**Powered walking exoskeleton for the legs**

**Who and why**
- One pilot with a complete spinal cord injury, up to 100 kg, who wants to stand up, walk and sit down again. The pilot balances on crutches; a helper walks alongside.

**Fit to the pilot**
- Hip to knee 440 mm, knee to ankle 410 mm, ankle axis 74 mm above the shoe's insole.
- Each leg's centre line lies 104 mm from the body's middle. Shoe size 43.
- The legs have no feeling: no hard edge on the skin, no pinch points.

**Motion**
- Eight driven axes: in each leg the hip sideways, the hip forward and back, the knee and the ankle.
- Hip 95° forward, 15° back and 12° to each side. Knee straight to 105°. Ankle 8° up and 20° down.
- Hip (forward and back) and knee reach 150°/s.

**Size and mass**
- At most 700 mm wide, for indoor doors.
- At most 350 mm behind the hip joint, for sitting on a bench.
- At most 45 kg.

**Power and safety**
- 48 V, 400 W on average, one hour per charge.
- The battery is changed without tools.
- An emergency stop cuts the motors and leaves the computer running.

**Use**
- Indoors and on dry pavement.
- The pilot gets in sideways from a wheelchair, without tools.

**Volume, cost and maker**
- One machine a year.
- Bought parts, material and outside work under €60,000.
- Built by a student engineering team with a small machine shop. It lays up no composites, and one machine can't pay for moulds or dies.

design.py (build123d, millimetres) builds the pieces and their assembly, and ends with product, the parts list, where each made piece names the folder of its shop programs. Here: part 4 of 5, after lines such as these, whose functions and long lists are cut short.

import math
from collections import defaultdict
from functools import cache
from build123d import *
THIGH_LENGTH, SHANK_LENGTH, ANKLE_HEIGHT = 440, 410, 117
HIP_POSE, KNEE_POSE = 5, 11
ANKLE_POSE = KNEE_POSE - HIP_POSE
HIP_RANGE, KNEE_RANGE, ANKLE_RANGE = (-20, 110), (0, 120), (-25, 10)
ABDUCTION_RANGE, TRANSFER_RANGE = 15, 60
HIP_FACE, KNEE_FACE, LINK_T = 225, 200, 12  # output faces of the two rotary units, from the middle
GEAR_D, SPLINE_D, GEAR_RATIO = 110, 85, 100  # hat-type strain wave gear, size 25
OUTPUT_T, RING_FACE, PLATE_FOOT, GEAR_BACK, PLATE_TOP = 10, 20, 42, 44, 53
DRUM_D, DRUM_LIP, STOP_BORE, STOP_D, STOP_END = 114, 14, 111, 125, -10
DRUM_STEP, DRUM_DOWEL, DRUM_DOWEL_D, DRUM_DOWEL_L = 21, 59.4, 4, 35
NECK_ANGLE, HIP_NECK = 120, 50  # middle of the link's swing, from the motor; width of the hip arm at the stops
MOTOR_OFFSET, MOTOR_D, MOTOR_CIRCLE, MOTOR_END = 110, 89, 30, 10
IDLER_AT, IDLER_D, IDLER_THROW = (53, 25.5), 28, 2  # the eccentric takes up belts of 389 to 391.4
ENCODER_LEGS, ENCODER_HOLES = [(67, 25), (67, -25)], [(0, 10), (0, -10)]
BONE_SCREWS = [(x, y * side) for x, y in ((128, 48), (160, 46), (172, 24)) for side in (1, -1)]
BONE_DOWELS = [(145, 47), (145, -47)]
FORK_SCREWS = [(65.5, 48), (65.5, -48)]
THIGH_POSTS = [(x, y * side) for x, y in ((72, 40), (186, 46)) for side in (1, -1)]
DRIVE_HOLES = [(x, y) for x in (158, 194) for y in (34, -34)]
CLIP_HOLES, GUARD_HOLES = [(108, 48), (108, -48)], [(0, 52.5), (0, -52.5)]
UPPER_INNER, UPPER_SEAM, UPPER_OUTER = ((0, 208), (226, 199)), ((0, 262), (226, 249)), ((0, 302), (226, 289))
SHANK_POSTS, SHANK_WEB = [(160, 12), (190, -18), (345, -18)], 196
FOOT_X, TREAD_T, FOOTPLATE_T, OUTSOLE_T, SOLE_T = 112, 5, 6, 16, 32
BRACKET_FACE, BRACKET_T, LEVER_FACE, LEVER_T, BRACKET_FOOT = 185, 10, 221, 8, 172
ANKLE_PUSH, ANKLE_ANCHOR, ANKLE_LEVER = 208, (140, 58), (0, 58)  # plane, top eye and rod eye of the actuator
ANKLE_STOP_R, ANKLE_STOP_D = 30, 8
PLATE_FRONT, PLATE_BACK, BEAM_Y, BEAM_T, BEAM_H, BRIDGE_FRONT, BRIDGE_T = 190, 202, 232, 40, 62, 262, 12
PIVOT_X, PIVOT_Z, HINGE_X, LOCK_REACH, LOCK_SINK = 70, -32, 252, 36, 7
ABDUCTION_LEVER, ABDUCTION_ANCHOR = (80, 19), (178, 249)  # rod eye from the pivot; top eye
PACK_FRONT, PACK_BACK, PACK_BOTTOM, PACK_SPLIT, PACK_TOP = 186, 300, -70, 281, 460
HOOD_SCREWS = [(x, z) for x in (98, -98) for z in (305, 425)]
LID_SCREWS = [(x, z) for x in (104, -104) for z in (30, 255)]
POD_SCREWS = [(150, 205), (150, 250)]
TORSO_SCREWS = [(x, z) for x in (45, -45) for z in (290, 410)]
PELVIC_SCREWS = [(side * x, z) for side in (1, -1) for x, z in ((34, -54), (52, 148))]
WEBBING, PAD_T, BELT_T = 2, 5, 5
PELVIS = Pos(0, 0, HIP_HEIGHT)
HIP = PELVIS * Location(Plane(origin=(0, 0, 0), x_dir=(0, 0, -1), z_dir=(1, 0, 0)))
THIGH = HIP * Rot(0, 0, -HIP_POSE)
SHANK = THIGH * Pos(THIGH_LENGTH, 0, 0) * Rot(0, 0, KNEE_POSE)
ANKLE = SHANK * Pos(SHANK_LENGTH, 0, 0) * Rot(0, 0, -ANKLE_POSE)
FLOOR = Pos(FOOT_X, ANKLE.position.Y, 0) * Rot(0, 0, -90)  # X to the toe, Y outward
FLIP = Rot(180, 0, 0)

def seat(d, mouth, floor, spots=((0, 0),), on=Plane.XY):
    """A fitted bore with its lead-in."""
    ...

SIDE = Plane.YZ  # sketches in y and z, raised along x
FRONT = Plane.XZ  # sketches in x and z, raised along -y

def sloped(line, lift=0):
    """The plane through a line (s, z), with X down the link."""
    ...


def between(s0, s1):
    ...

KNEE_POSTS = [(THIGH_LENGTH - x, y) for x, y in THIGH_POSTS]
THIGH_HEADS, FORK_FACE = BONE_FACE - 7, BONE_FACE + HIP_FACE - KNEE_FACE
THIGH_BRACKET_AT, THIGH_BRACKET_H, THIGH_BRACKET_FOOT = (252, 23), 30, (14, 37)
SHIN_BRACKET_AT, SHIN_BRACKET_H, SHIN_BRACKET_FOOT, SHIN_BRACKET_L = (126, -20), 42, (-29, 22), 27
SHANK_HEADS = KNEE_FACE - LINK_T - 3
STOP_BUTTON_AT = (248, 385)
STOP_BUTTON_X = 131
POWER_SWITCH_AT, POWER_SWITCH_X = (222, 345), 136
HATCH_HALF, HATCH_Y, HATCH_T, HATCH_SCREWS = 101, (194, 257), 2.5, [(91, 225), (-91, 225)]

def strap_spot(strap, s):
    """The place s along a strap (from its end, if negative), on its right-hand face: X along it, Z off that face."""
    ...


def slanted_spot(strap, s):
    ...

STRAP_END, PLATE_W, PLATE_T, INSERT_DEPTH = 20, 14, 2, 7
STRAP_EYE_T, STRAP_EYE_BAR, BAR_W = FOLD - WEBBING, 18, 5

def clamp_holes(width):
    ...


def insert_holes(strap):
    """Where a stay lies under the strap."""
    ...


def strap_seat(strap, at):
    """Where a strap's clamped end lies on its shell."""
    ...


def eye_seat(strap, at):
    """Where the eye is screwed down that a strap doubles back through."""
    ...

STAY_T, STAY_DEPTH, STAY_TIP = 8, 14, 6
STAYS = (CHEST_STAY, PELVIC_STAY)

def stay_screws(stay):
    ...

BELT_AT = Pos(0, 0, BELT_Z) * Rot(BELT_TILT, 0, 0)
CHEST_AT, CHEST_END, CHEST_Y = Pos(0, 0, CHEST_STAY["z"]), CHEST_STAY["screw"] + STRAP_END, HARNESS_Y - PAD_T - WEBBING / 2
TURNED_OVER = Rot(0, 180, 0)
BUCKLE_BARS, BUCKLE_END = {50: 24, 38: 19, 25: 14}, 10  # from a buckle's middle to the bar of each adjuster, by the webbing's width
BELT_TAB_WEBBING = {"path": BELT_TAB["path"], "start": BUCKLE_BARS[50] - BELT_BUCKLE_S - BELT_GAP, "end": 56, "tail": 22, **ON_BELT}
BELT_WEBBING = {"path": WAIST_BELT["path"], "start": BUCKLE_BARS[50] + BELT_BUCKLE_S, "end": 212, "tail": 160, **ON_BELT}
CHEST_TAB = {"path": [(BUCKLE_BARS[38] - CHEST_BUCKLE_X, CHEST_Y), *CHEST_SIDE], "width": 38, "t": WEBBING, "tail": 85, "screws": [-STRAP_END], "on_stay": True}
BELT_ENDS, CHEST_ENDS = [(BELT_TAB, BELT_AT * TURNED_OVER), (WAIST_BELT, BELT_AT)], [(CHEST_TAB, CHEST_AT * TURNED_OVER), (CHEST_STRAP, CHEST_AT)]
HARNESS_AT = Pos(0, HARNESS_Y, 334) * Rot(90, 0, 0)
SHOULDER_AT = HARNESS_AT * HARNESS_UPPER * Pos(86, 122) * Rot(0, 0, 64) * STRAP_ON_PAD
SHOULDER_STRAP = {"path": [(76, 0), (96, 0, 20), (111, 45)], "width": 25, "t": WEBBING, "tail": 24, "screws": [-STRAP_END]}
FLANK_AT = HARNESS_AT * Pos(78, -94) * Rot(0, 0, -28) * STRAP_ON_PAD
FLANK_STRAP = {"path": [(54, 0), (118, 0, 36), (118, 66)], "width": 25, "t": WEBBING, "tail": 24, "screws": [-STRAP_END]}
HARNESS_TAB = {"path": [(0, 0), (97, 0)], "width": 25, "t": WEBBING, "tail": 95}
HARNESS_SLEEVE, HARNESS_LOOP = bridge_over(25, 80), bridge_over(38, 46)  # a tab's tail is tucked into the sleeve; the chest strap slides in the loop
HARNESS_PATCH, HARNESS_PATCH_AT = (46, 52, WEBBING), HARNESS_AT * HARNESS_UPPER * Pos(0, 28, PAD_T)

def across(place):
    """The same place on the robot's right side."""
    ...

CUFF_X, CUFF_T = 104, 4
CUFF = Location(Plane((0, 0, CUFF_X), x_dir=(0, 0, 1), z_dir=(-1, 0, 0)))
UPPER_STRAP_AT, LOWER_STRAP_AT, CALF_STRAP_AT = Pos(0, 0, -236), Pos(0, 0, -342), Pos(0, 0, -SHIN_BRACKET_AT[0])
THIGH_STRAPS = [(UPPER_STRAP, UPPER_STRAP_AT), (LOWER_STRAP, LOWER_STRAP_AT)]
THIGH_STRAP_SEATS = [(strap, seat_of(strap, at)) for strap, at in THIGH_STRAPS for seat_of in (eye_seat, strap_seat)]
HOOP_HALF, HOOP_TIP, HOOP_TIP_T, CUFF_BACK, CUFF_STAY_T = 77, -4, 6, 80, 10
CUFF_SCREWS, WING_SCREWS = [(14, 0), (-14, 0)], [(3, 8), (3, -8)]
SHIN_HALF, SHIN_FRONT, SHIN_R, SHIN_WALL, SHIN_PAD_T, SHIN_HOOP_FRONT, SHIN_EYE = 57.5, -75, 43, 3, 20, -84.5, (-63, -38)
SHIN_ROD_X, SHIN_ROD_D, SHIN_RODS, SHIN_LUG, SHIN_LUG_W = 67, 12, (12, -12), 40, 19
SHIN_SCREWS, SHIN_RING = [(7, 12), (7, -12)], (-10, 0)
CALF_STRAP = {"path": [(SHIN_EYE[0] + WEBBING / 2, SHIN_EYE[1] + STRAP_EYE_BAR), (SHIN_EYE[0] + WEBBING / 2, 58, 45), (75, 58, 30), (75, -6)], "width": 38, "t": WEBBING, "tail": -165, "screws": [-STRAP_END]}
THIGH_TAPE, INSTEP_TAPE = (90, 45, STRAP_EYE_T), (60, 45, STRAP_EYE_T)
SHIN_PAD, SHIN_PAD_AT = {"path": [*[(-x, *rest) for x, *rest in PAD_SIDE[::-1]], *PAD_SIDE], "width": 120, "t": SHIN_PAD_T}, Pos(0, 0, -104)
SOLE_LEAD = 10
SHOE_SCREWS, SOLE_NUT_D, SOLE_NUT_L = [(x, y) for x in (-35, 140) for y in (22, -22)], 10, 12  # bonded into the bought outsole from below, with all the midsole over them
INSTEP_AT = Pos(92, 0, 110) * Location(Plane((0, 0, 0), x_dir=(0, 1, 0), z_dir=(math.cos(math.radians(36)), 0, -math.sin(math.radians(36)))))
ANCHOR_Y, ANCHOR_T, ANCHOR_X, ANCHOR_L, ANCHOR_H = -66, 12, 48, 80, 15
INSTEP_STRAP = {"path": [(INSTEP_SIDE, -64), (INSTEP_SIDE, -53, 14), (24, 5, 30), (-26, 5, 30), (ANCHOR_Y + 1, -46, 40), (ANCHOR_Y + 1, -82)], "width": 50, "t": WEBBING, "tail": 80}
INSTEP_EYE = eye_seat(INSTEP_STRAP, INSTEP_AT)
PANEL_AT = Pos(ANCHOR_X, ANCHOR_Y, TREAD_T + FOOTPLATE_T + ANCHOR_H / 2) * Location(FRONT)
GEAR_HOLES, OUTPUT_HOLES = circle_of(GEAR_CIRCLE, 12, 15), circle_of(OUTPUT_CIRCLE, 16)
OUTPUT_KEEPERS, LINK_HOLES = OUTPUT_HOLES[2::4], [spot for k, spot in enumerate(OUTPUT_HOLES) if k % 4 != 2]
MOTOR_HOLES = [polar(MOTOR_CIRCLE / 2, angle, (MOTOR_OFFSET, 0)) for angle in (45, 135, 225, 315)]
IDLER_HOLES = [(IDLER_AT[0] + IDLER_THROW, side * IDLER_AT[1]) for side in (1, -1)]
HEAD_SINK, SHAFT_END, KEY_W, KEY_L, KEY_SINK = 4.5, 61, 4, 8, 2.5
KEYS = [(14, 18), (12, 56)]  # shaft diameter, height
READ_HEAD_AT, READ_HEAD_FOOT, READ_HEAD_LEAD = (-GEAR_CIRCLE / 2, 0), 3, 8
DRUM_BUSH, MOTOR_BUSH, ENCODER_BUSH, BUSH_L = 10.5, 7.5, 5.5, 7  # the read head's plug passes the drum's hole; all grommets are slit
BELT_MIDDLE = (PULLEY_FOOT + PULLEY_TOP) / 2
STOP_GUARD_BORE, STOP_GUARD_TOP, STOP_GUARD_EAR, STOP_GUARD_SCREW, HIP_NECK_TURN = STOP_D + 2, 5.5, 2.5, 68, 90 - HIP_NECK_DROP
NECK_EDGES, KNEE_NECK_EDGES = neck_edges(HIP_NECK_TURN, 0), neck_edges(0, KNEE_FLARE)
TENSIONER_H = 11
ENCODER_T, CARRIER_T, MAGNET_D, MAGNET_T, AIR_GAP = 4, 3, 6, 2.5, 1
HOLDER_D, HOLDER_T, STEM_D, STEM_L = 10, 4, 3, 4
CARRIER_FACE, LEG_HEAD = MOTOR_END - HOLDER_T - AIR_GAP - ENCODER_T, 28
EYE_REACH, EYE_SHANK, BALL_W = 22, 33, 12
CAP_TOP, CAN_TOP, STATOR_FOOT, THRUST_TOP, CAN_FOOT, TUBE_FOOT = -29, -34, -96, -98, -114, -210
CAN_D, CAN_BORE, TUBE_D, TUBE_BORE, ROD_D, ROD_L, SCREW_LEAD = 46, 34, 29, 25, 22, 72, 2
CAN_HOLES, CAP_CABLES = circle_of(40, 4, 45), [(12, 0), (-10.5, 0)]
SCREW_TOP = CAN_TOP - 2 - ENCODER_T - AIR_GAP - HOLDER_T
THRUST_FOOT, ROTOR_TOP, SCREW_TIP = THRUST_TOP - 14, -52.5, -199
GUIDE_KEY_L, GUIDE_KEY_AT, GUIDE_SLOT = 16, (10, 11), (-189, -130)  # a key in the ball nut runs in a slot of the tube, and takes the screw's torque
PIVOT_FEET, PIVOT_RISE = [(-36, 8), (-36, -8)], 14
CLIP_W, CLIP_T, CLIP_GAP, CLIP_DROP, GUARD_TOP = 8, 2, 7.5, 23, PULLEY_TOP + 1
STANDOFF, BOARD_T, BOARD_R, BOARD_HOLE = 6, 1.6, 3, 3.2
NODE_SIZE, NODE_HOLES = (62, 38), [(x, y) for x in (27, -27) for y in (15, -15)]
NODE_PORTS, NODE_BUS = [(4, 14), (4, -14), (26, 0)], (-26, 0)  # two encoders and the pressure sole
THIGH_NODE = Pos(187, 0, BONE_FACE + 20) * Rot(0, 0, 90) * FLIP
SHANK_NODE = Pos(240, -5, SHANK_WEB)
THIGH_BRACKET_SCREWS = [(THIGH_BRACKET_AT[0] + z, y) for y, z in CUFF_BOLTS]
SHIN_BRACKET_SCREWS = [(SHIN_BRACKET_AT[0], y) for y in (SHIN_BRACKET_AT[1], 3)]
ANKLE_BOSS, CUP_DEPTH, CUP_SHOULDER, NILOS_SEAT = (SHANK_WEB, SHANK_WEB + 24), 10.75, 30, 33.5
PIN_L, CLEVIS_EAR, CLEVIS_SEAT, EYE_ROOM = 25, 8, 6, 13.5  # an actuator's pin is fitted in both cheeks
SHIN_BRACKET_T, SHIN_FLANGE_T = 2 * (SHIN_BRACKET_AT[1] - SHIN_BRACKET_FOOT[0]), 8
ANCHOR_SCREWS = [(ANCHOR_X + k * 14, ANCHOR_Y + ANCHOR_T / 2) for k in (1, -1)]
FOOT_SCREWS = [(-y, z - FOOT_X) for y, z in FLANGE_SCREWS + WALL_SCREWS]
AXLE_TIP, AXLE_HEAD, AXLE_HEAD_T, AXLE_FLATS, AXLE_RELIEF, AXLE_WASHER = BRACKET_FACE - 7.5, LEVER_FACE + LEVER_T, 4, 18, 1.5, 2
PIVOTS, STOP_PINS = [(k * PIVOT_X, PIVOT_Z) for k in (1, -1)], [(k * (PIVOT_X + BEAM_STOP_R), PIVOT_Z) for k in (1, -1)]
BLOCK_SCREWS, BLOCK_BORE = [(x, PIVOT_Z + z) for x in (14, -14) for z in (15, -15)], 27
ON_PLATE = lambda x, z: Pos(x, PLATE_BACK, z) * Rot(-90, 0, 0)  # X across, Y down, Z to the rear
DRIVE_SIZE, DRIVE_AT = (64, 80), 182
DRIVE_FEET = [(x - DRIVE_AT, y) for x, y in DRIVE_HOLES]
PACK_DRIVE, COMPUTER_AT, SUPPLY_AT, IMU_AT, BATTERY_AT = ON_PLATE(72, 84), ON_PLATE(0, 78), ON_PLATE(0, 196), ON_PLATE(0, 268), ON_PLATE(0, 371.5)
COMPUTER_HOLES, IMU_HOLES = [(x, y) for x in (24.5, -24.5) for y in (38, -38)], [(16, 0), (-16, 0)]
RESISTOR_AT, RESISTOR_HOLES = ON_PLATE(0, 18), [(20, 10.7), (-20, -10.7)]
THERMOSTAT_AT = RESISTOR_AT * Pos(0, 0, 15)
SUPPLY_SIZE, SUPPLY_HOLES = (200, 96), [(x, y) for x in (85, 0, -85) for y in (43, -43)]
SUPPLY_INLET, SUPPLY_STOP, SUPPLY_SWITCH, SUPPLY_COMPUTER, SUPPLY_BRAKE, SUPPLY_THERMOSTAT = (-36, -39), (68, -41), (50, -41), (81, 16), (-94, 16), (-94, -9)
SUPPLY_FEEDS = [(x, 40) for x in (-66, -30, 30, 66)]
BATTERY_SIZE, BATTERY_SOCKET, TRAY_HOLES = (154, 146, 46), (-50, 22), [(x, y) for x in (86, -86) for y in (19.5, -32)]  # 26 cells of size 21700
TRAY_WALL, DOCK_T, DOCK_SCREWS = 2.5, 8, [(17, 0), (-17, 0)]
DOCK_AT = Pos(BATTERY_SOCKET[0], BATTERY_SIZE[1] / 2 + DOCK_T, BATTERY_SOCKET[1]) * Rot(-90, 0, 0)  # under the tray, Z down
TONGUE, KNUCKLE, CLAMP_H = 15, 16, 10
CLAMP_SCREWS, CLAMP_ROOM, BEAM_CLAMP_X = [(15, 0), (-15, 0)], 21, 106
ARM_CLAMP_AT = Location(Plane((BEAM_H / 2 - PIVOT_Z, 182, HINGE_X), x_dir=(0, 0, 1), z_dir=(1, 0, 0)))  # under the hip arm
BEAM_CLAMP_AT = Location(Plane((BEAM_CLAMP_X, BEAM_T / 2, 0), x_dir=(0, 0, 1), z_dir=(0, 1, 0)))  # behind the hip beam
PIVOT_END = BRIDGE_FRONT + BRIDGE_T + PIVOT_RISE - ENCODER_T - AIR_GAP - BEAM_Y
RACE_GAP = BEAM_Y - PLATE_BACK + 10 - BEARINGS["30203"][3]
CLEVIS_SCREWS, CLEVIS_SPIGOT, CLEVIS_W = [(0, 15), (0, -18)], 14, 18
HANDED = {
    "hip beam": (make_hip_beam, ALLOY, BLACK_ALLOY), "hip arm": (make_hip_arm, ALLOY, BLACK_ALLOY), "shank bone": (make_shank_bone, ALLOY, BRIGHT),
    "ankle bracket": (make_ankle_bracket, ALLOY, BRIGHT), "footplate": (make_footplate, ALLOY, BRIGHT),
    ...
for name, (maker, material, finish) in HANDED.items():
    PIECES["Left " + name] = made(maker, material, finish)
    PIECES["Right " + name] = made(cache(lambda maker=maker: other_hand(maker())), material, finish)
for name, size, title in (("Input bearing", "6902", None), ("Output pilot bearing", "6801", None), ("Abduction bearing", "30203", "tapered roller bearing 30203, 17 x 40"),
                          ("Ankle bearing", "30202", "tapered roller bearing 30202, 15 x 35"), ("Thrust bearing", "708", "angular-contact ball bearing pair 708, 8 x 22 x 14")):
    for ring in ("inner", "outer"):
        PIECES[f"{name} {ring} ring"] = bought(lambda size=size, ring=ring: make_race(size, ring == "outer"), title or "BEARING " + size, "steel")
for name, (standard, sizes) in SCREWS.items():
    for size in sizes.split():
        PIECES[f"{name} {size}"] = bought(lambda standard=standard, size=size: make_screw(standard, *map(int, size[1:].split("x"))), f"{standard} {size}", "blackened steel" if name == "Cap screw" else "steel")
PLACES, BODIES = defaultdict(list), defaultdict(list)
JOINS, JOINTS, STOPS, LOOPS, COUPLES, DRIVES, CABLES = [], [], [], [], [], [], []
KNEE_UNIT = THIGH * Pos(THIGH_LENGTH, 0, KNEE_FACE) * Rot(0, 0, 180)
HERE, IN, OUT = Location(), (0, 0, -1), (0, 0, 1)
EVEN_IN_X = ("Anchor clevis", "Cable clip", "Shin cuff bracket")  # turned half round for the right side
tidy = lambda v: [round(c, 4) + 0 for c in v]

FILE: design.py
class Bench:
    """A sub-assembly. Its places are given for the left side, in its own frame, and mirrored for the right."""

    def __init__(self, hand, frame, body, steps=None):
        self.hand, self.frame, self.body, self.steps = hand, frame, body, [] if steps is None else steps

    def on(self, frame, body=None):
        return Bench(self.hand, frame, body or self.body, self.steps)

    def aside(self, frame=None, body=None):
        return Bench(self.hand, frame or self.frame, body or self.body)

    def name(self, word):
        return word if word == "pelvis" else f"{self.hand} {word}"

    def point(self, *spot):
        x, y, z = (self.frame * Pos(*spot)).position
        return tidy((-x if self.hand == "right" else x, y, z))

    def way(self, direction):
        return tidy(Vector(self.point(*direction)) - Vector(self.point(0, 0, 0)))

    def axis(self, direction):
        return tidy(Vector(self.way(direction)) * (-1 if self.hand == "right" else 1))

    def copy(self, piece, place=HERE, body=None, flat=None):
        piece = f"{self.hand.title()} {piece}" if piece in HANDED else piece
        place = self.frame * place
        if self.hand == "right":
            place = across(place) * (Pos(0, 0, flat) * FLIP if flat is not None else Rot(0, 0, 180) if piece in EVEN_IN_X else HERE)
        PLACES[piece].append(place)
        BODIES[self.name(body or self.body)].append(name := f"{piece}-{len(PLACES[piece])}")
        return name

    def step(self, names, way, travel=90):
        self.steps.append({"put": names, **({"in_place": way} if isinstance(way, str) else {"from": self.way(way), "travel": travel} if self.steps else {})})

    def put(self, piece, place=HERE, way=OUT, travel=90, body=None, flat=None, **joins):
        names = [self.copy(piece, at, body, flat) for at in (place if isinstance(place, list) else [place])]
        self.step(names, way, travel)
        JOINS.extend([name, other, kind] for kind, other in joins.items() for name in names)
        return names if isinstance(place, list) else names[0]

    def unit(self, parts, place=HERE, way=OUT, travel=90):
        """The parts (piece, body) of one bought unit, in one step."""
        names = [self.copy(piece, place, body) for piece, body in parts]
        self.step(names, way, travel)
        return names

    def bearing(self, piece, place, way, inner, outer, seat=None):
        rings = self.unit([(piece + " inner ring", inner), (piece + " outer ring", outer)], place, way)
        if seat:
            JOINS.append([rings[1], seat, "press"])
        return rings[0]

    def screws(self, piece, spots, head, way=OUT, on=HERE, body=None, travel=90):
        """Screws whose heads bear at that height and face along way."""
        turn = HERE if way == OUT else FLIP
        return self.on(self.frame * on).put(piece, [Pos(x, y, head) * turn for x, y in spots], way, travel, body)

    def fit(self, group, name, way, travel=120):
        name = f"{self.hand} {name}".strip()
        self.steps.append({"group": name, "steps": group.steps})
        self.steps.append({"put": ["@" + name], "from": self.way(way), "travel": travel})

    def joint(self, name, on, moves, direction, at=(0, 0, 0), kind="hinge", **more):
        JOINTS.append({"name": self.name(name), "type": kind, "on": self.name(on), "moves": self.name(moves), "at": self.point(*at),
                       "axis": self.way(direction) if kind == "slide" else self.axis(direction), **more})

    def stops(self, joint, ends, *between):
        STOPS.extend({"joint": self.name(joint), "at": end, "between": list(between)} for end in ends)

    def inserts(self, shell, seats):
        """The inserts in a shell's seats (strap, place) for its straps."""
        for strap, place in seats:
            self.on(self.frame * place).put("Insert", [Pos(*spot) for spot in insert_holes(strap)], travel=15, press=shell)

    def clamp(self, place, width, screw="Button screw M4x10"):
        self.on(self.frame * place).put(f"Strap clamp {width}", travel=12)
        self.screws(screw, clamp_holes(width), PLATE_T, on=place, travel=15)

    def clamp_end(self, strap, at):
        self.clamp(at * strap_spot(strap, -STRAP_END), strap["width"], f"Button screw M4x{10 if strap['t'] == WEBBING else 12}")

    def thread_strap(self, piece, at, **joins):
        return self.put(piece, at, "threaded", flat=None if piece in HANDED else 0, **joins)

    def strap_eye(self, strap, at, screw):
        place, width = eye_seat(strap, at), strap["width"]
        self.on(self.frame * place).put(f"Strap eye {width}", travel=15)
        self.screws(screw, clamp_holes(width), STRAP_EYE_T, on=place, travel=15)

    def tape(self, piece, length, strap, at, name):
        """Flat hook and loop under the end of a strap's tail."""
        middle = strap["tail"] - 2 - length / 2 - 20 * strap.get("slope", 0)
        self.on(self.frame * at * slanted_spot(strap, middle)).put(piece, way=(0, 1, 0), travel=55, sew=name)

    def buckle(self, piece, halves):
        """A buckle with its two straps (piece, strap, place) threaded, on the bench."""
        bench, (_, strap, at) = self.aside(), halves[1]
        bench.put(piece, at * strap_spot(strap, 0) * Pos(-BUCKLE_BARS[strap["width"]], 0, 0))
        return bench, [bench.thread_strap(half, at) for half, _, at in halves]

    def magnet(self, at, axle, holder="Magnet holder", body=None):
        bench = self.on(self.frame * at, body)
        bench.put("Encoder magnet", Pos(0, 0, -MAGNET_T), glue=bench.put(holder, glue=axle))

    def along_path(self, *moves):
        """The last piece leaves its place by these straight moves."""
        self.steps[-1] = {"put": self.steps[-1]["put"], "path": [self.way(move) for move in moves]}

    def board(self, piece, at, holes):
        bench = self.on(self.frame * at)
        bench.screws("Standoff", holes, 0)
        bench.put(piece, Pos(0, 0, STANDOFF))
        bench.screws("Button screw M3x6", holes, STANDOFF + BOARD_T)

    def pivot_encoder(self, at, name):
        bench = self.aside(self.frame * at)
        bench.put("Pivot encoder bracket")
        bench.put("Pivot encoder", Pos(0, 0, PIVOT_RISE - ENCODER_T), IN)
        bench.screws("Button screw M3x6", ENCODER_HOLES, PIVOT_RISE + CARRIER_T)
        self.on(bench.frame).fit(bench, name, OUT)
        self.screws("Cap screw M3x25", PIVOT_FEET, PIVOT_RISE + CARRIER_T, on=at)


def rotary_unit(thigh, joint, frame, link_frame, link, swing, wheel):
    """One hip or knee unit, bolted to the thigh bone. swing: which way the link lies from the motor; wheel: the part of the gear on the joint's moving link."""
    unit, shaft, rotor, motor_at = thigh.aside(frame), joint + " input", joint + " rotor", Pos(MOTOR_OFFSET, 0, 0)
    drum_at, link_at = Rot(0, 0, swing * NECK_ANGLE), frame.inverse() * link_frame
    plate = unit.put("Bearing housing")
    unit.put("Drum dowel", Pos(DRUM_DOWEL, 0, PLATE_TOP - DRUM_DOWEL_L), IN, press=plate)
    race = unit.bearing("Input bearing", Pos(0, 0, GEAR_BACK), IN, shaft, "thigh", plate)
    unit.put("Flexspline seal", Pos(0, 0, GEAR_BACK - 0.6), IN)
    gear = [unit.copy("Flexspline"), unit.copy("Circular spline", link_at, link)]
    unit.step(gear, IN)
    drum = unit.put("Flexspline housing", drum_at, IN)
    unit.screws("Cap screw M4x40", GEAR_HOLES, DRUM_LIP, IN)
    spindle = unit.aside(body=shaft)
    axle = spindle.put("Input shaft")
    spindle.put("Parallel key", [Pos(d / 2 - KEY_SINK, 0, z) for d, z in KEYS[:1]], (1, 0, 0), press=axle)
    wave = spindle.put("Wave generator", way=IN, press=axle)
    pilot = spindle.bearing("Output pilot bearing", Pos(0, 0, 5), IN, shaft, link)
    unit.fit(spindle, joint + " input", IN)
    unit.put("Output seal", Pos(0, 0, OUTPUT_T + 0.6), IN, body=link)
    hub = unit.aside(link_frame, link)
    output = hub.put("Output")
    hub.put("Encoder ring", way=IN, glue=output)
    unit.fit(hub, joint + " output", IN)
    JOINS.extend([[race, axle, "press"], [pilot, axle, "press"]])
    unit.screws("Cap screw M4x12", OUTPUT_KEEPERS, HEAD_SINK, IN, link_at, link)
    unit.on(frame * drum_at).put("Drum grommet", Location(SIDE) * Pos(0, READ_HEAD_LEAD, -STOP_D / 2), (-1, 0, 0), press=drum)
    unit.put("Joint encoder", drum_at, IN)
    unit.screws("Cap screw M3x16", [READ_HEAD_AT], READ_HEAD_FOOT, IN, drum_at)
    motor = unit.unit([("Motor stator", None), ("Motor rotor", rotor)], motor_at, IN)
    unit.screws("Cap screw M4x12", MOTOR_HOLES, PLATE_TOP - HEAD_SINK)
    unit.magnet(motor_at * Pos(0, 0, MOTOR_END - HOLDER_T) * FLIP, motor[1], "Motor magnet holder", rotor)
    bridge = unit.aside()
    bridge.put("Motor encoder bridge")
    bridge.put("Motor encoder", motor_at * Pos(0, 0, CARRIER_FACE))
    bridge.screws("Button screw M3x6", ENCODER_HOLES, CARRIER_FACE - CARRIER_T, IN, motor_at)
    unit.fit(bridge, joint + " motor encoder", IN)
    unit.screws("Cap screw M3x25", ENCODER_LEGS, LEG_HEAD, IN)
    unit.put("Parallel key", [Pos(d / 2 - KEY_SINK, 0, z) for d, z in KEYS[1:]], OUT, body=shaft, press=axle)
    unit.along_path((3, 0, 0), (0, 0, 40))
    pulleys = []
    for piece, at, body in (("Motor pulley", motor_at, rotor), ("Input pulley", HERE, shaft)):
        pulleys.append(unit.put(piece, at, body=body))
        unit.put("Pulley washer", at * Pos(0, 0, SHAFT_END + 0.3), body=body)
        unit.screws("Pulley screw with thread lock", [(0, 0)], SHAFT_END + 1.5, on=at, body=body)
    belt = unit.put("Toothed belt", Pos(0, 0, BELT_MIDDLE) * Rot(-90, 0, 0), "wound")  # slid over the input pulley's bare end before the idler goes on
    idler = unit.aside(frame * Pos(*IDLER_AT, PLATE_TOP))
    idler.put("Idler bearing", Pos(0, 0, BELT_MIDDLE - 4 - PLATE_TOP), press=idler.put("Tensioner"))
    unit.fit(idler, joint + " idler", OUT)
    unit.screws("Button screw M4x20", IDLER_HOLES[:1], PLATE_TOP + TENSIONER_H)
    mount = thigh.on(frame)
    mount.put("Bone dowel", [Pos(x, y, PLATE_FOOT - 11) for x, y in BONE_DOWELS], press=thigh.steps[0]["put"][0])
    mount.fit(unit, joint + " unit", OUT)
    mount.screws("Cap screw M5x16", BONE_SCREWS, PLATE_TOP - 5.5)
    mount.screws("Cap screw M5x25", FORK_SCREWS, PLATE_TOP)
    for x, y in CLIP_HOLES:
        mount.put("Cable clip", Pos(x, y, PLATE_TOP) * Rot(0, 0, 0 if y > 0 else 180))
    mount.put("Pulley guard")
    mount.screws("Button screw M3x6", CLIP_HOLES, PLATE_TOP + CLIP_T)
    mount.screws("Button screw M3x20", GUARD_HOLES, GUARD_TOP)
    unit.joint(shaft, "thigh", shaft, OUT)
    unit.joint(rotor, "thigh", rotor, OUT, (MOTOR_OFFSET, 0, 0))
    # With the flexspline held and the circular spline driven, a gear of 100:1 gives 101:1.
    COUPLES.extend([{"follows": unit.name(shaft), "drive": unit.name(joint), "ratio": GEAR_RATIO + 1, "between": [wave, gear[wheel]], "unit": True},
                    {"follows": unit.name(rotor), "drive": unit.name(shaft), "between": pulleys, "belt": belt}])
    DRIVES.append({"joint": unit.name(joint), "by": motor, "rated": 87, "peak": 250, "speed": 170, "brake": False})
    return drum


def linear_unit(bench, joint, parent, child, top, pin, pin_axis, lengths, rating):
    """A ball screw actuator between two points of the bench's frame; lengths: between its eyes at the two ends of the joint's range."""
    top, pin = Vector(top), Vector(pin)
    length, up = (top - pin).length, (top - pin).normalized()
    frame = bench.frame * Location(Plane(top, x_dir=Vector(pin_axis).cross(up), z_dir=up))
    tube, rod, screw = joint + " tube", joint + " rod", joint + " screw"
    unit, rod_at = bench.aside(frame, tube), Pos(0, 0, EYE_REACH - length)
    housing = unit.put("Actuator housing")
    stator = unit.put("Actuator stator", glue=housing)
    race = unit.bearing("Thrust bearing", Pos(0, 0, THRUST_FOOT), IN, screw, tube)
    unit.put("Actuator tube", way=IN)
    guide = unit.steps[-1]["put"][0]
    unit.screws("Cap screw M3x10", CAN_HOLES, CAN_FOOT - 5, IN, travel=100)
    spindle, nut_at = unit.aside(), rod_at * Pos(0, 0, ROD_L)  # nut and rod are tightened on the bench, by their flats
    pair = [spindle.copy("Ball screw", body=screw), spindle.copy("Ball nut", nut_at, rod)]
    spindle.step(pair, IN)
    spindle.put("Push rod", rod_at, IN, body=rod)
    unit.fit(spindle, joint + " spindle", IN, 180)
    unit.put("Guide key", nut_at * Pos(GUIDE_KEY_AT[0], 0, GUIDE_KEY_AT[1]), (1, 0, 0), 20, rod, press=pair[1])
    rotor = unit.put("Actuator rotor", body=screw, glue=pair[0])
    unit.put("Rotor nut", Pos(0, 0, ROTOR_TOP), body=screw)
    unit.magnet(Pos(0, 0, SCREW_TOP + HOLDER_T), pair[0], "Motor magnet holder", screw)
    unit.put("Rod bush", Pos(0, 0, TUBE_FOOT), IN, press=guide)
    unit.put("Slot sleeve", way=IN, travel=140, press=guide)  # shrunk on, over the guide key's slot
    cap = unit.aside()
    lid = cap.put("Actuator cap")
    for piece, spot in zip(("Motor lead grommet", "Encoder lead grommet"), CAP_CABLES):
        cap.put(piece, Pos(*spot, CAP_TOP - BUSH_L), press=lid)
    cap.put("Motor encoder", Pos(0, 0, CAN_TOP - 2 - ENCODER_T), IN)
    cap.screws("Cap screw M3x10", ENCODER_HOLES, CAP_TOP)
    unit.fit(cap, joint + " cap", OUT)
    unit.screws("Cap screw M3x10", CAN_HOLES, CAP_TOP)
    for end, at, body, holder in (("top eye", HERE, tube, parent), ("rod eye", Pos(0, 0, -length) * Rot(0, 180, 0), rod, child)):
        eye = unit.aside(frame * at, body)
        eye.unit([("Rod end", body), ("Rod end ball", holder)])
        eye.put("Rod end nut", Pos(0, 0, -EYE_REACH), IN)
        unit.on(eye.frame).fit(eye, f"{joint} {end}", OUT)
    unit.joint(tube, parent, tube, (0, 1, 0), range=[-8, 8])
    unit.joint(rod, tube, rod, IN, (0, 0, TUBE_FOOT), "slide", range=[round(v - length, 2) for v in sorted(lengths)])
    unit.joint(screw, tube, screw, OUT, (0, 0, THRUST_FOOT))
    LOOPS.append({"between": [unit.name(rod), unit.name(child)], "at": unit.point(0, 0, -length), "axis": unit.axis((0, 1, 0))})
    COUPLES.append({"follows": unit.name(screw), "drive": unit.name(rod), "ratio": 360 / SCREW_LEAD, "between": pair, "unit": True})
    DRIVES.append({"joint": unit.name(joint), "by": [stator, rotor], **rating, "brake": False})
    return unit


def outer_cover(bench, outer, spots, face, head, screw, cap=False):
    """Goes on after the inner cover, and the screws through that hold both."""
    half = bench.aside()
    name = half.put(outer)
    half.put("Insert", [Pos(x, y, face) * FLIP for x, y in spots], IN, press=name)
    if cap:
        half.put("Hip cap", Location(sloped(UPPER_OUTER)), snap=name)
    bench.fit(half, outer, OUT)
    bench.screws(screw, spots, head, IN)


def build_leg(hand):
    leg = Bench(hand, THIGH, "thigh")
    shank, foot, arm = leg.on(SHANK, "shank"), leg.on(ANKLE, "foot"), leg.on(HIP, "hip arm")
    floor = leg.on(FLOOR, "foot")
    leg.put("Thigh bone")
    leg.board("Sensor node board", THIGH_NODE, NODE_HOLES)
    hip_drum = rotary_unit(leg, "hip", THIGH * Pos(0, 0, HIP_FACE), HIP * Pos(0, 0, HIP_FACE), "hip arm", 1, 0)
    knee_drum = rotary_unit(leg, "knee", KNEE_UNIT, SHANK * Pos(0, 0, KNEE_FACE), "shank", -1, 1)
    leg.on(KNEE_UNIT).put("Motor drive", Pos(DRIVE_AT, 0, PLATE_TOP))
    leg.on(KNEE_UNIT).screws("Cap screw M3x10", DRIVE_HOLES, PLATE_TOP + 3)
    guarded = arm.aside()
    hip_arm = guarded.put("hip arm")
    guarded.put("Stop guard", Pos(0, 0, HIP_FACE) * Rot(0, 0, HIP_NECK_TURN))
    for edge in NECK_EDGES:
        guarded.screws("Button screw M3x6", [(0, 0)], STOP_GUARD_EAR, on=Pos(0, 0, HIP_FACE) * edge)
    arm.fit(guarded, "hip arm", IN)
    arm.screws("Cap screw M4x25", LINK_HOLES, HIP_FACE - LINK_T + HEAD_SINK, IN)

    lower, inner = shank.aside(), KNEE_FACE - LINK_T
    bone = lower.put("shank bone")
    lower.put("Knee stop guard", Pos(0, 0, KNEE_FACE))
    for edge in KNEE_NECK_EDGES:
        lower.screws("Button screw M3x6", [(0, 0)], STOP_GUARD_EAR, on=Pos(0, 0, KNEE_FACE) * edge)
    lower.bearing("Ankle bearing", Pos(SHANK_LENGTH, 0, BRACKET_FACE + BRACKET_T), IN, "foot", "shank", bone)
    lower.put("Cone spacer", Pos(SHANK_LENGTH, 0, ANKLE_PUSH), body="foot")
    lower.bearing("Ankle bearing", Pos(SHANK_LENGTH, 0, LEVER_FACE) * FLIP, OUT, "foot", "shank", bone)
    stop_pin = lower.put("Ankle stop pin", Pos(SHANK_LENGTH - ANKLE_STOP_R, 0, SHANK_WEB - 10), IN, press=bone)
    lower.board("Sensor node board", SHANK_NODE, NODE_HOLES)
    shank.fit(lower, "shank", IN)
    shank.screws("Cap screw M4x25", LINK_HOLES, inner + HEAD_SINK, IN)

    sole = foot.aside()
    bracket = sole.put("ankle bracket")
    plate = sole.on(FLOOR).put("footplate", Pos(0, 0, TREAD_T), IN)
    sole.on(FLOOR).screws("Countersunk screw M6x16", FOOT_SCREWS, TREAD_T, IN)
    sole.put("Nilos ring 30202", Pos(0, 0, BRACKET_FACE + BRACKET_T))
    foot.fit(sole, "foot", IN)
    eye = lambda angle: (Pos(SHANK_LENGTH, 0, ANKLE_PUSH) * Rot(0, 0, -angle) * Pos(*ANKLE_LEVER)).position
    anchor = Vector(*ANKLE_ANCHOR, ANKLE_PUSH)
    foot.put("Eye spacer", Pos(*ANKLE_LEVER, BRACKET_FACE + BRACKET_T))
    actuator = linear_unit(shank, "ankle", "shank", "foot", anchor, eye(ANKLE_POSE), IN, [(anchor - eye(a)).length for a in ANKLE_RANGE], {"rated": 60, "peak": 140, "speed": 100})
    shank.fit(actuator, "ankle actuator", REAR)
    shank.screws(f"Shoulder screw 8x{PIN_L}", [ANKLE_ANCHOR], ANKLE_PUSH + BALL_W / 2 + CLEVIS_EAR)
    foot.put("Eye spacer", Pos(*ANKLE_LEVER, LEVER_FACE) * FLIP)
    to_lever = Rot(0, 0, math.degrees(math.atan2(*ANKLE_LEVER[::-1])))
    foot.put("Nilos ring 30202", Pos(0, 0, LEVER_FACE) * FLIP)
    foot.put("Ankle lever", Pos(0, 0, LEVER_FACE) * to_lever)
    axle = foot.put("Ankle axle", to_lever)
    foot.put("Axle washer", Pos(0, 0, BRACKET_FACE) * FLIP, IN)
    foot.put("Axle nut", Pos(0, 0, BRACKET_FACE - AXLE_WASHER) * FLIP, IN)
    foot.screws("Shoulder screw 8x40", [ANKLE_LEVER], AXLE_HEAD)
    foot.put("Eye nut", Pos(*ANKLE_LEVER, BRACKET_FACE) * FLIP, IN)
    foot.magnet(Pos(0, 0, AXLE_HEAD), axle)
    shank.pivot_encoder(Pos(SHANK_LENGTH, 0, ANKLE_BOSS[1]), "ankle encoder")

    for bench, part in ((leg, "upper"), (leg, "lower"), (shank, "shank")):
        bench.put(part + " inner cover", way=IN)
    rods = [CUFF * Pos(SHIN_ROD_X, SHIN_BRACKET_FOOT[0] + SHIN_BRACKET_T, k - SHIN_BRACKET_AT[0]) * Location(FRONT) for k in SHIN_RODS]
    upright = shank.aside()
    upright.put("Shin cuff rod", rods, REAR, 110, press=upright.put("Shin cuff bracket", Pos(*SHIN_BRACKET_AT, inner)))
    shank.fit(upright, "shin cuff bracket", IN)
    shank.screws("Cap screw M6x16", SHIN_BRACKET_SCREWS, SHANK_WEB)
    outer_cover(leg, "upper outer cover", THIGH_POSTS, HIP_FACE + PLATE_TOP, THIGH_HEADS, "Cap screw M4x70", True)
    outer_cover(leg, "lower outer cover", KNEE_POSTS, KNEE_FACE + PLATE_TOP, THIGH_HEADS, "Cap screw M4x45")

    deck = TREAD_T + FOOTPLATE_T
    last = floor.aside(FLOOR * Pos(0, 0, deck))
    shoe = [last.copy("Shoe sole"), last.copy("Shoe midsole"), last.copy(f"{hand.title()} shoe upper", Pos(0, 0, SOLE_T)), *[last.copy("Shoe lace", Pos(0, 0, SOLE_T) * at) for at in LACES]]
    last.step(shoe, OUT)
    last.put("Sole nut", [Pos(*spot) for spot in SHOE_SCREWS], IN, glue=shoe[0])
    floor.fit(last, "shoe", (0, -1, 0), 150)
    floor.screws("Countersunk screw M5x16", SHOE_SCREWS, TREAD_T, IN)
    floor.put("Pressure sole", Pos(0, 0, deck + SOLE_T), "threaded", glue=shoe[1])  # bent and slid in through the collar, and plugged in while the shank is still open
    outer_cover(shank, "shank outer cover", SHANK_POSTS, SHANK_WEB, SHANK_HEADS, "Button screw M4x16")
    floor.put("Strap anchor", Pos(ANCHOR_X, ANCHOR_SCREWS[0][1], deck), (0, -1, 0))
    floor.screws("Countersunk screw M4x12", ANCHOR_SCREWS, TREAD_T, IN)
    floor.put("Tread", way=IN, flat=TREAD_T, glue=plate)
    floor.on(FLOOR * INSTEP_EYE).put(f"Strap clamp {INSTEP_STRAP['width']}", Pos(0, 0, -PLATE_T), travel=12)  # packs the eye off the bracket, by the strap's thickness
    floor.strap_eye(INSTEP_STRAP, INSTEP_AT, "Button screw M4x16")
    strap = floor.thread_strap("Instep strap", INSTEP_AT)
    floor.tape("Instep hook and loop", INSTEP_TAPE[0], INSTEP_STRAP, INSTEP_AT, strap)
    floor.put("Instep panel", PANEL_AT, (0, -1, 0), flat=WEBBING, sew=strap)
    floor.clamp(PANEL_AT * Pos(0, 0, WEBBING) * Rot(0, 0, 90), ANCHOR_L)

    cuff = leg.aside(THIGH * CUFF)
    hoop = cuff.on(cuff.frame * Pos(0, 0, -THIGH_BRACKET_AT[0]))
    faces = [(Location(FRONT) * Pos(0, 0, -CUFF_BACK) * FLIP, CUFF_SCREWS, CUFF_STAY_T, 16), *[(turn * Location(SIDE) * Pos(0, 0, HOOP_HALF), WING_SCREWS, HOOP_TIP_T, 12) for turn in (HERE, TURNED_OVER)]]
    shell = cuff.put("thigh cuff")
    for face, spots, _, _ in faces:
        hoop.on(hoop.frame * face).put("Insert", [Pos(*spot) for spot in spots], travel=15, press=shell)
    cuff.inserts(shell, THIGH_STRAP_SEATS)
    hoop.put("Thigh cuff bracket", way=REAR, travel=120, flat=0)
    for face, spots, wall, length in faces:
        hoop.screws(f"Button screw M4x{length}", spots, wall, on=face, travel=25)
    for piece, (strap, at) in zip(("upper thigh strap", "Lower thigh strap"), THIGH_STRAPS):
        cuff.strap_eye(strap, at, "Button screw M4x10")
        cuff.tape("Thigh hook and loop", THIGH_TAPE[0], strap, at, cuff.thread_strap(piece, at))
        cuff.clamp_end(strap, at)
    leg.fit(cuff, "thigh cuff", IN, 60)
    leg.screws("Cap screw M5x55", THIGH_BRACKET_SCREWS, CUFF_X + HOOP_HALF, IN)
    leg.along_path((0, 0, -75), (-330, 0, 0))
    calf = shank.on(SHANK * CUFF * CALF_STRAP_AT)
    shin, front = calf.aside(), Location(FRONT)
    shin.put("Shin cuff hoop", flat=0)
    shell = shin.on(SHANK * CUFF).put("shin cuff", way=REAR)
    shin.screws("Countersunk screw M4x12", SHIN_SCREWS, -SHIN_FRONT - SHIN_WALL, IN, front)
    shin.screws("Shin cuff bolt", [SHIN_RING], -SHIN_HOOP_FRONT, on=front)  # the ring that the cuff is drawn off by
    shin.on(SHANK * CUFF).put("Shin pad", SHIN_PAD_AT, REAR, flat=0, glue=shell)
    shin.strap_eye(CALF_STRAP, HERE, "Button screw M4x10")
    shank.fit(shin, "shin cuff", AHEAD, 150)
    shank.screws("Shin cuff bolt", [(0, 0)], SHIN_BRACKET_T + SHIN_LUG, on=rods[0])
    calf.put("Calf hook and loop", way=IN, travel=45, flat=0, sew=calf.thread_strap("Calf strap", HERE))
    calf.clamp_end(CALF_STRAP, HERE)
    calf.put("Bracket pad", way=(-1, 0, 0), travel=30, flat=0, glue=upright.steps[0]["put"][0])

    for name, bench, on, moves, axis, ends, pose, between in (("hip", arm, "hip arm", "thigh", IN, HIP_RANGE, HIP_POSE, (hip_arm, hip_drum)), ("knee", shank, "thigh", "shank", OUT, KNEE_RANGE, KNEE_POSE, (bone, knee_drum)),
                                                              ("ankle", foot, "shank", "foot", IN, ANKLE_RANGE, ANKLE_POSE, (bracket, stop_pin))):
        ends = [end - pose for end in ends]
        bench.joint(name, on, moves, axis, (0, 0, {"hip": HIP_FACE + 31, "knee": KNEE_FACE + 31, "ankle": ANKLE_PUSH}[name]), range=ends)
        bench.stops(name, ends, *between)
    return leg, hip_arm, actuator.frame


LACES = [Pos(146, 0, 37.2) * Rot(0, 19, 0), Pos(58, 0, 112) * Rot(0, 68, 0)]
BEAM = PELVIS * Pos(PIVOT_X, BEAM_Y, PIVOT_Z)
REAR, AHEAD = (0, 1, 0), (0, -1, 0)

def build_robot():
    trunk = Bench("", PELVIS, "pelvis")
    sides = [Bench(hand, PELVIS, "pelvis", trunk.steps) for hand in ("left", "right")]
    plate, facing = trunk.put("Backplate"), Location(FRONT)
    trunk.put("Pivot block", way=REAR)
    pins, beams = [], []
    for side in sides:
        side.bearing("Abduction bearing", ON_PLATE(*PIVOTS[0]) * Pos(0, 0, BEAM_Y - RACE_GAP - PLATE_BACK) * FLIP, REAR, "hip beam", "pelvis", plate)
        pins.append(side.put("Abduction stop pin", ON_PLATE(*STOP_PINS[0]) * Pos(0, 0, -10), REAR, press=plate))
        beam, to_rear = side.aside(BEAM, "hip beam"), Rot(-90, 0, 0)
        name = beam.put("hip beam")
        axle = beam.put("Abduction axle", to_rear, AHEAD, press=name)
        beam.put("Axle spacer", to_rear * Pos(0, 0, BEAM_T / 2), REAR)
        beam.put("Nilos ring 30203", to_rear * Pos(0, 0, RACE_GAP), REAR)
        beam.put("Nilos ring 30203", to_rear * Pos(0, 0, -RACE_GAP) * FLIP, AHEAD)
        beam.magnet(to_rear * Pos(0, 0, PIVOT_END), axle)
        beam.put("Hinge bush", Pos(HINGE_X - PIVOT_X, 0, -TONGUE), press=name)
        side.fit(beam, "hip beam", REAR)
        beams.append(name)
    bridge = trunk.aside()
    name = bridge.put("Pivot bridge")
    for side in sides:
        Bench(side.hand, PELVIS, "pelvis", bridge.steps).bearing("Abduction bearing", ON_PLATE(*PIVOTS[0]) * Pos(0, 0, BEAM_Y + RACE_GAP - PLATE_BACK), AHEAD, "hip beam", "pelvis", name)
    trunk.fit(bridge, "pivot bridge", REAR)
    trunk.screws("Cap screw M8x80", BLOCK_SCREWS, -BRIDGE_FRONT - BRIDGE_T, IN, facing)

    trunk.board("Distribution board", SUPPLY_AT, SUPPLY_HOLES)
    for piece, at, holes in (("Computer", COMPUTER_AT, COMPUTER_HOLES), ("Inertial sensor", IMU_AT, IMU_HOLES), ("Brake resistor", RESISTOR_AT, RESISTOR_HOLES)):
        name = trunk.put(piece, at, REAR)
        trunk.screws("Cap screw M3x10", holes, 3, on=at)
    trunk.put("Thermostat", THERMOSTAT_AT, REAR, glue=name)
    for side, pin, beam in zip(sides, pins, beams):
        side.put("Axle seal", ON_PLATE(*PIVOTS[0]) * Pos(0, 0, BRIDGE_FRONT + BRIDGE_T - PLATE_BACK), REAR, press=bridge.steps[0]["put"][0])
        side.put("Motor drive", PACK_DRIVE, REAR)
        side.screws("Cap screw M3x10", DRIVE_FEET, 3, on=PACK_DRIVE)
        side.pivot_encoder(ON_PLATE(*PIVOTS[0]) * Pos(0, 0, BRIDGE_FRONT + BRIDGE_T - PLATE_BACK), "abduction encoder")
        anchor = Vector(ABDUCTION_ANCHOR[0], BEAM_Y, ABDUCTION_ANCHOR[1])
        eye = lambda angle: (Pos(PIVOT_X, BEAM_Y, PIVOT_Z) * Rot(0, -angle, 0) * Pos(ABDUCTION_LEVER[0], 0, ABDUCTION_LEVER[1])).position
        ends = [-ABDUCTION_RANGE, ABDUCTION_RANGE]
        actuator = linear_unit(side, "abduction", "pelvis", "hip beam", anchor, eye(0), AHEAD, [(anchor - eye(a)).length for a in ends], {"rated": 75, "peak": 180, "speed": 70})
        clevis = ON_PLATE(*ABDUCTION_ANCHOR)
        side.put("Anchor clevis", clevis, REAR)
        side.screws("Cap screw M6x25", CLEVIS_SCREWS, PLATE_FRONT - PLATE_BACK, IN, clevis)
        side.fit(actuator, "abduction actuator", (0.28, 0, 0.96), 330)
        side.steps[-1]["turn"] = {"at": side.point(*eye(0)), "axis": side.axis(REAR), "angle": 10}  # stood in the beam, and swung into the clevis
        swing, head = side.on(BEAM, "hip beam"), BALL_W / 2 + CLEVIS_EAR
        side.screws(f"Shoulder screw 8x{PIN_L}", [ABDUCTION_ANCHOR], -BEAM_Y - head, IN, facing)
        swing.screws(f"Shoulder screw 8x{PIN_L}", [ABDUCTION_LEVER], -head, IN, facing)
        swing.joint("abduction", "pelvis", "hip beam", AHEAD, range=ends)
        swing.stops("abduction", ends, beam, pin)
        side.put("actuator pod", way=(1, 0, 0), travel=120)
        side.screws("Cap screw M4x12", POD_SCREWS, -PLATE_FRONT + 4, on=facing)

        leg, arm, ankle_actuator = build_leg(side.hand)
        side.fit(leg, "leg", (1, 0, 0), 300)
        hinge = side.on(PELVIS * Pos(HINGE_X, BEAM_Y, PIVOT_Z), "hip arm")
        hinge.put("Hinge pin", Pos(0, 0, -30), IN, press=arm)
        lock = hinge.put("Lock pin", Pos(0, -LOCK_REACH, BEAM_H / 2), body="lock pin")
        hinge.joint("transfer", "hip beam", "hip arm", OUT, range=[0, TRANSFER_RANGE], after={hinge.name("lock"): 70}, holds_by=[lock, beam])
        hinge.joint("lock", "hip arm", "lock pin", OUT, (0, -LOCK_REACH, 0), "slide", range=[0, 70], comes_out=True, holds_by=[lock, arm])
        hinge.stops("transfer", (0, TRANSFER_RANGE), arm, beam)
        for clamp in (side.on(BEAM * BEAM_CLAMP_AT, "hip beam"), side.on(HIP * ARM_CLAMP_AT, "hip arm")):
            clamp.put("Cable clamp", travel=30)
            clamp.screws("Cap screw M3x16", CLAMP_SCREWS, CLAMP_H, travel=30)
        lay_cables(side, actuator.frame, ankle_actuator)

    for piece, stay in zip(("Chest stay", "Pelvic stay"), STAYS):
        trunk.put(piece, Pos(0, 0, stay["z"] - STAY_T / 2), AHEAD)
        trunk.screws("Cap screw M4x20", stay_screws(stay), -PLATE_BACK, IN, facing)
    tray = trunk.aside(PELVIS * BATTERY_AT)
    sleeve, dock = tray.put("Battery tray"), tray.on(tray.frame * DOCK_AT)
    dock.put("Insert", [Pos(*spot) for spot in DOCK_SCREWS], press=sleeve)
    dock.put("Battery plug")
    dock.screws("Button screw M4x10", DOCK_SCREWS, 4)
    trunk.fit(tray, "battery tray", REAR)
    trunk.screws("Cap screw M4x12", TRAY_HOLES, 4, on=BATTERY_AT)
    hood = trunk.aside()
    panel = hood.put("Backpack hood")
    hood.put("Insert", [Pos(*spot, PACK_TOP - HATCH_T) for spot in HATCH_SCREWS], press=panel)
    for piece, spot in (("Emergency stop button", (*STOP_BUTTON_AT, STOP_BUTTON_X)), ("Power switch", (*POWER_SWITCH_AT, POWER_SWITCH_X))):
        hood.put(piece, Location(SIDE) * Pos(*spot), (1, 0, 0), clamp=panel)
    trunk.fit(hood, "hood", REAR, 150)
    trunk.put("Backpack lid", way=REAR, travel=150)
    trunk.screws("Cap screw M4x12", HOOD_SCREWS + LID_SCREWS, -PLATE_BACK - 4, IN, facing, travel=110)

    for piece, spots, ends, end in (("Pelvic shell", PELVIC_SCREWS, BELT_ENDS, (FLANK_STRAP, FLANK_AT)), ("Torso shell", TORSO_SCREWS, CHEST_ENDS, (SHOULDER_STRAP, SHOULDER_AT))):
        shell = trunk.aside()
        shell.inserts(name := shell.put(piece), [(strap, strap_seat(strap, at)) for strap, at in ends])
        for side in sides:
            Bench(side.hand, PELVIS, "pelvis", shell.steps).inserts(name, [(end[0], strap_seat(*end))])
        trunk.fit(shell, piece.lower(), AHEAD, 350)
        trunk.screws("Button screw M5x30", spots, -PLATE_FRONT + 20, on=facing)
    harness = trunk.put("Chest harness", HARNESS_AT, AHEAD)
    trunk.put("Harness patch", HARNESS_PATCH_AT, AHEAD, sew=harness)
    bench, (tab, _) = trunk.buckle("Chest buckle", [(piece, *end) for piece, end in zip(("Chest tab", "Chest strap"), CHEST_ENDS)])
    bench.put("Strap keeper", CHEST_ENDS[0][1] * strap_spot(CHEST_TAB, 24), "threaded", sew=tab)
    trunk.fit(bench, "chest strap", AHEAD, 150)
    trunk.put("Harness loop", CHEST_AT * Pos(0, CHEST_Y) * Rot(0, 90, 0), AHEAD, sew=harness)
    for side in sides:
        for piece, strap, at in (("Shoulder strap", SHOULDER_STRAP, SHOULDER_AT), ("Flank strap", FLANK_STRAP, FLANK_AT)):
            tab_at = at * Pos(strap["path"][0][0] - 2 * BUCKLE_BARS[strap["width"]], 0) * TURNED_OVER
            bench, (tab, _) = side.buckle("Harness buckle", [("Harness tab", HARNESS_TAB, tab_at), (piece, strap, at)])
            side.fit(bench, piece.lower(), AHEAD, 150)
            JOINS.append([tab, harness, "sew"])
            side.put("Harness sleeve", tab_at * Pos(BUCKLE_END + 2 + HARNESS_SLEEVE["width"] / 2, 0) * Rot(0, 90, 0), AHEAD, flat=0, sew=harness)
            side.clamp_end(strap, at)
    bench, webbings = trunk.buckle("Belt buckle", [("Belt tab webbing", BELT_TAB_WEBBING, BELT_ENDS[0][1]), ("Belt webbing", BELT_WEBBING, BELT_AT)])
    for piece, webbing, (_, at) in zip(("Belt tab", "Waist belt"), webbings, BELT_ENDS):
        bench.on(PELVIS * at).put(piece, way=REAR, sew=webbing)
    trunk.fit(bench, "waist belt", AHEAD, 150)
    for end in CHEST_ENDS + BELT_ENDS:
        trunk.clamp_end(*end)
    trunk.put("Battery", BATTERY_AT, travel=190)
    trunk.put("Battery hatch")
    trunk.screws("Thumb screw", HATCH_SCREWS, PACK_TOP)
    return trunk.steps


# ---------------------------------------------------------------- cables

def terminals(abduction, ankle):
    """Each terminal of the left side and the backpack: its body, place, the way out of it, and how far its cable runs straight."""
    on_board, units, buttons = STANDOFF + BOARD_T, {"hip": THIGH * Pos(0, 0, HIP_FACE), "knee": KNEE_UNIT}, PELVIS * Location(SIDE)
    pack, leg, supply, computer = PELVIS * PACK_DRIVE, KNEE_UNIT * Pos(DRIVE_AT, 0, PLATE_TOP), PELVIS * SUPPLY_AT, PELVIS * COMPUTER_AT
    ends = {
        "stop button": ("pelvis", buttons, (*STOP_BUTTON_AT, STOP_BUTTON_X - 34), IN, 0),
        "power switch": ("pelvis", buttons, (*POWER_SWITCH_AT, POWER_SWITCH_X - 30), IN, 0),
        "computer supply": ("pelvis", computer, (0, -29, 22), OUT, 0),
        "computer serial": ("pelvis", computer, (0, -21, 22), OUT, 0),
        "computer bus": ("pelvis", computer, (18, -25, 22), OUT, 0),
        "inertial sensor": ("pelvis", PELVIS * IMU_AT, (0, 0, 13), OUT, 0),
        "thermostat": ("pelvis", PELVIS * THERMOSTAT_AT, (-10, 0, 1.8), (-1, 0, 0), 0),
        "abduction encoder": ("pelvis", PELVIS * ON_PLATE(*PIVOTS[0]), (8, 0, BRIDGE_FRONT + BRIDGE_T - PLATE_BACK + PIVOT_RISE - ENCODER_T / 2), (1, 0, 0), 0),
        "ankle encoder": ("shank", SHANK, (SHANK_LENGTH, -13.5, ANKLE_BOSS[1] + PIVOT_RISE - ENCODER_T / 2), AHEAD, 0),
        "pressure sole": ("foot", FLOOR, (SOLE_LEAD, 36, TREAD_T + FOOTPLATE_T + SOLE_T + 1.8), (0, 1, 0), 8),
    }
    for name, spot, height in (("stop input", SUPPLY_STOP, 7), ("switch input", SUPPLY_SWITCH, 7), ("12 V", SUPPLY_COMPUTER, 7), ("thermostat input", SUPPLY_THERMOSTAT, 7), ("pack feed", SUPPLY_FEEDS[2], 16), ("leg feed", SUPPLY_FEEDS[3], 16)):
        ends[name] = ("pelvis", supply, (*spot, on_board + height), OUT, 0)
    for pole, side in (("plus", 1), ("minus", -1)):
        ends["battery " + pole] = ("pelvis", PELVIS * BATTERY_AT * DOCK_AT, (3.6 * side, 0, 12), OUT, 0)
        ends["inlet " + pole] = ("pelvis", supply, (SUPPLY_INLET[0], SUPPLY_INLET[1] + 3.6 * side, on_board + 16), OUT, 0)
        ends["chopper " + pole] = ("pelvis", supply, (SUPPLY_BRAKE[0], SUPPLY_BRAKE[1] + 2.5 * side, on_board + 11), OUT, 0)
        ends["resistor " + pole] = ("pelvis", PELVIS * RESISTOR_AT, (-35 * side, 0, 8), (-side, 0, 0), 0)
    for name, spot in {"supply": (-25, -20), "bus in": (-25, -3.5), "bus out": (-25, 3.5), "joint input": (-25, 20), "output 1": (25, -20), "input 1": (25, -3.5), "input 2": (25, 3.5), "output 2": (25, 20)}.items():
        ends["pack drive " + name] = ("pelvis", pack, (*spot, 14), OUT, 0)
    for name, (spot, way) in {"supply": ((25, -27), (0, -1)), "bus in": ((30, -3.5), (1, 0)), "sensor bus 1": ((30, 3.5), (1, 0)), "output 1": ((30, 23), (1, 0)),
                              "output 2": ((-25, -27), (0, -1)), "input 2": ((-30, -3.5), (-1, 0)), "sensor bus 2": ((-30, 3.5), (-1, 0)), "input 1": ((-25, 27), (0, 1))}.items():
        ends["leg drive " + name] = ("thigh", leg, (*spot, 10), (*way, 0), 0)
    for link, node in (("thigh", THIGH * THIGH_NODE), ("shank", SHANK * SHANK_NODE)):
        for name, spot in zip(("input 1", "input 2", "sole", "bus"), [*NODE_PORTS, NODE_BUS]):
            ends[f"{link} node {name}"] = (link, node, (*spot, on_board + 4.2), OUT, 0)
    for joint, swing in (("hip", 1), ("knee", -1)):
        ends[joint + " motor"] = ("thigh", units[joint], (MOTOR_OFFSET + 42, 0, GEAR_BACK - 1), (1, 0, 0), 8)
        ends[joint + " motor encoder"] = ("thigh", units[joint], (MOTOR_OFFSET + 8, 0, CARRIER_FACE + ENCODER_T / 2), (1, 0, 0), 8)
        ends[joint + " encoder"] = ("thigh", units[joint] * Rot(0, 0, swing * NECK_ANGLE), (-STOP_BORE / 2 + 0.8, 0, READ_HEAD_LEAD), (-1, 0, 0), 7)
    for joint, frame in (("abduction", abduction), ("ankle", ankle)):
        for name, spot, z in ((" motor", CAP_CABLES[0], STATOR_FOOT + 42), (" motor encoder", CAP_CABLES[1], CAN_TOP - 2 - ENCODER_T)):
            ends[joint + name] = (joint + " tube", frame, (*spot, z), OUT, CAP_TOP - z)
    return ends


# Diameter, the two terminals, and the points between them, in the axes of the link that carries them. A cable is fixed only in its plugs, clamps and clips; between them it hangs free.
# Abduction: a bow from the backpack to the beam's clamp, 20 longer than the stretched joint needs. Transfer hinge: under its pin, just outside the axis, so that opening it gives slack.
# Hip and knee: the cables pass through an eye of the pulley guard and lie round its wall, then double back on the drum in a loop that rolls through half of the joint's angle;
# its two legs trade length, so nothing is pulled over the whole range.
CABLES_ONCE = [
    (4.5, "battery plus", "inlet plus", ("pelvis", (-47, 227, 267), (-52, 281, 249), (-34, 288, 237), (-21, 266, 224))),
    (4.5, "battery minus", "inlet minus", ("pelvis", (-63, 228, 259), (-78, 251, 248), (-60, 277, 242), (-32, 257, 238))),
    (3.5, "stop input", "stop button", ("pelvis", (71, 233, 242), (87, 246, 286), (85, 246, 351), (84, 249, 377), (90, 248, 383))),
    (3, "switch input", "power switch", ("pelvis", (55, 231, 243), (79, 230, 284), (85, 223, 321), (94, 222, 340))),
    (4, "12 V", "computer supply", ("pelvis", (74, 234, 179), (46, 248, 170), (10, 250, 138), (1, 239, 113))),
    (3, "computer serial", "inertial sensor", ("pelvis", (-2, 240, 105), (-10, 252, 150), (-5, 244, 241), (-1, 228, 264))),
    (3, "chopper plus", "resistor plus", ("pelvis", (-92, 236, 170), (-86, 242, 120), (-67, 224, 40), (-48, 212, 21))),
    (3, "chopper minus", "resistor minus", ("pelvis", (-94, 239, 174), (-90, 247, 120), (-58, 232, 32), (-2, 235, 9), (47, 233, 11), (49, 220, 15))),
    (2.5, "thermostat input", "thermostat", ("pelvis", (-91, 234, 200), (-85, 242, 170), (-80, 240, 120), (-58, 227, 45), (-30, 220, 21))),
]
CABLES_EACH_SIDE = [
    (7, "leg feed", "leg drive supply", ("pelvis", (69, 248, 147), (77, 261, 110), (87, 261, 40), (109, 257, -7), (125, 256, -36)),
     ("hip beam", (172, 256, -39), (185, 256, -39), (219, 258, -59), (240, 249, -68)),
     ("hip arm", (250, 220, -72), (246, 188, -67), (245, 177, -67), (241, 162, -64), (236, 140, -12), (237, 138, -5), (254, 71, 27), (253, 60, 36)),
     ("thigh", (-70, 1, 244), (-64, -19, 262), (-53, -15, 287), (-40, 9, 295), (-27, 30, 287), (-1, 39, 282), (29, 43, 286), (58, 64, 276), (98, 58, 261), (120, 58, 261), (193, 62, 248), (220, 53, 257))),
    (6.5, "pack drive output 2", "hip motor", ("pelvis", (101, 234, 59), (113, 250, 37), (116, 264, -11), (131, 262, -28)),
     ("hip beam", (172, 256, -28), (185, 256, -28), (216, 264, -48), (246, 256, -69)),
     ("hip arm", (262, 223, -67), (256, 189, -67), (256, 179, -67), (246, 152, -61), (238, 137, -31), (236, 130, -3), (242, 96, 22), (247, 65, 40)),
     ("thigh", (-74, -2, 238), (-70, -21, 269), (-58, -5, 290), (-45, 23, 289), (-27, 41, 283), (-1, 45, 284), (27, 54, 285), (55, 65, 287), (98, 58, 275), (119, 58, 273),
      (180, 59, 280), (213, 46, 282), (221, 17, 277), (201, -2, 270))),
    (4, "pack drive bus out", "leg drive bus in", ("pelvis", (52, 231, 77), (75, 247, 58), (94, 255, 29), (119, 255, -11), (125, 261, -33)),
     ("hip beam", (172, 255, -33), (183, 254, -33), (217, 256, -51), (244, 252, -66)),
     ("hip arm", (255, 216, -69), (251, 190, -66), (250, 176, -67), (241, 150, -64), (236, 133, -33), (237, 121, -1), (250, 94, 9), (261, 56, 32)),
     ("thigh", (-65, 3, 255), (-63, -6, 273), (-51, 3, 287), (-30, 33, 291), (0, 38, 288), (27, 46, 291), (58, 57, 284), (97, 57, 270), (121, 57, 266), (199, 55, 269), (205, 47, 271), (213, 10, 265))),
    (2.5, "pack drive input 2", "hip motor encoder", ("pelvis", (101, 227, 77), (112, 240, 44), (120, 250, 22), (129, 257, -10), (130, 255, -27)),
     ("hip beam", (169, 254, -24), (184, 256, -23), (217, 260, -42), (249, 260, -66)),
     ("hip arm", (267, 218, -68), (261, 190, -66), (261, 176, -67), (242, 140, -60), (238, 128, -32), (234, 114, -5), (247, 97, 20), (260, 61, 34)),
     ("thigh", (-69, 2, 256), (-67, -7, 271), (-61, 6, 283), (-35, 37, 291), (0, 43, 288), (28, 49, 286), (59, 69, 276), (101, 60, 266), (117, 60, 266), (147, 63, 249), (152, 36, 232), (146, 8, 229))),
    (6.5, "leg drive output 1", "knee motor", ("thigh", (213, -19, 260), (203, -5, 249), (210, 9, 237), (223, 13, 231), (240, 11, 231), (257, 5, 237))),
    (2.5, "leg drive input 1", "knee motor encoder", ("thigh", (283, -49, 259), (284, -61, 247), (284, -57, 219), (288, -34, 207), (300, -6, 204))),
    (3, "leg drive sensor bus 1", "thigh node bus", ("thigh", (215, -10, 265), (213, -28, 263), (223, -36, 247), (220, -31, 221), (202, -27, 213), (190, -26, 221))),
    (2.5, "thigh node input 2", "hip encoder",
     ("thigh", (176, 2, 218), (197, -10, 207), (224, -22, 218), (232, -34, 241), (217, -53, 256), (190, -60, 259), (118, -58, 260), (98, -58, 260), (62, -64, 246), (42, -63, 236))),
    (2.5, "thigh node input 1", "knee encoder", ("thigh", (205, 3, 220), (226, -3, 211), (260, -33, 212), (295, -60, 225), (323, -59, 235), (342, -58, 235), (377, -63, 221), (398, -62, 211))),
    (5, "leg drive output 2", "ankle motor", ("thigh", (288, 42, 261), (298, 55, 256), (322, 58, 249), (342, 58, 249), (376, 57, 256), (410, 45, 257), (440, 39, 257), (466, 29, 257)),
     ("shank", (41, -3, 259), (46, -29, 260), (42, -47, 242), (54, -37, 217), (67, -2, 225), (72, 19, 237), (112, 52, 243), (133, 66, 234), (143, 70, 226), (149, 71, 219), (155, 71, 213))),
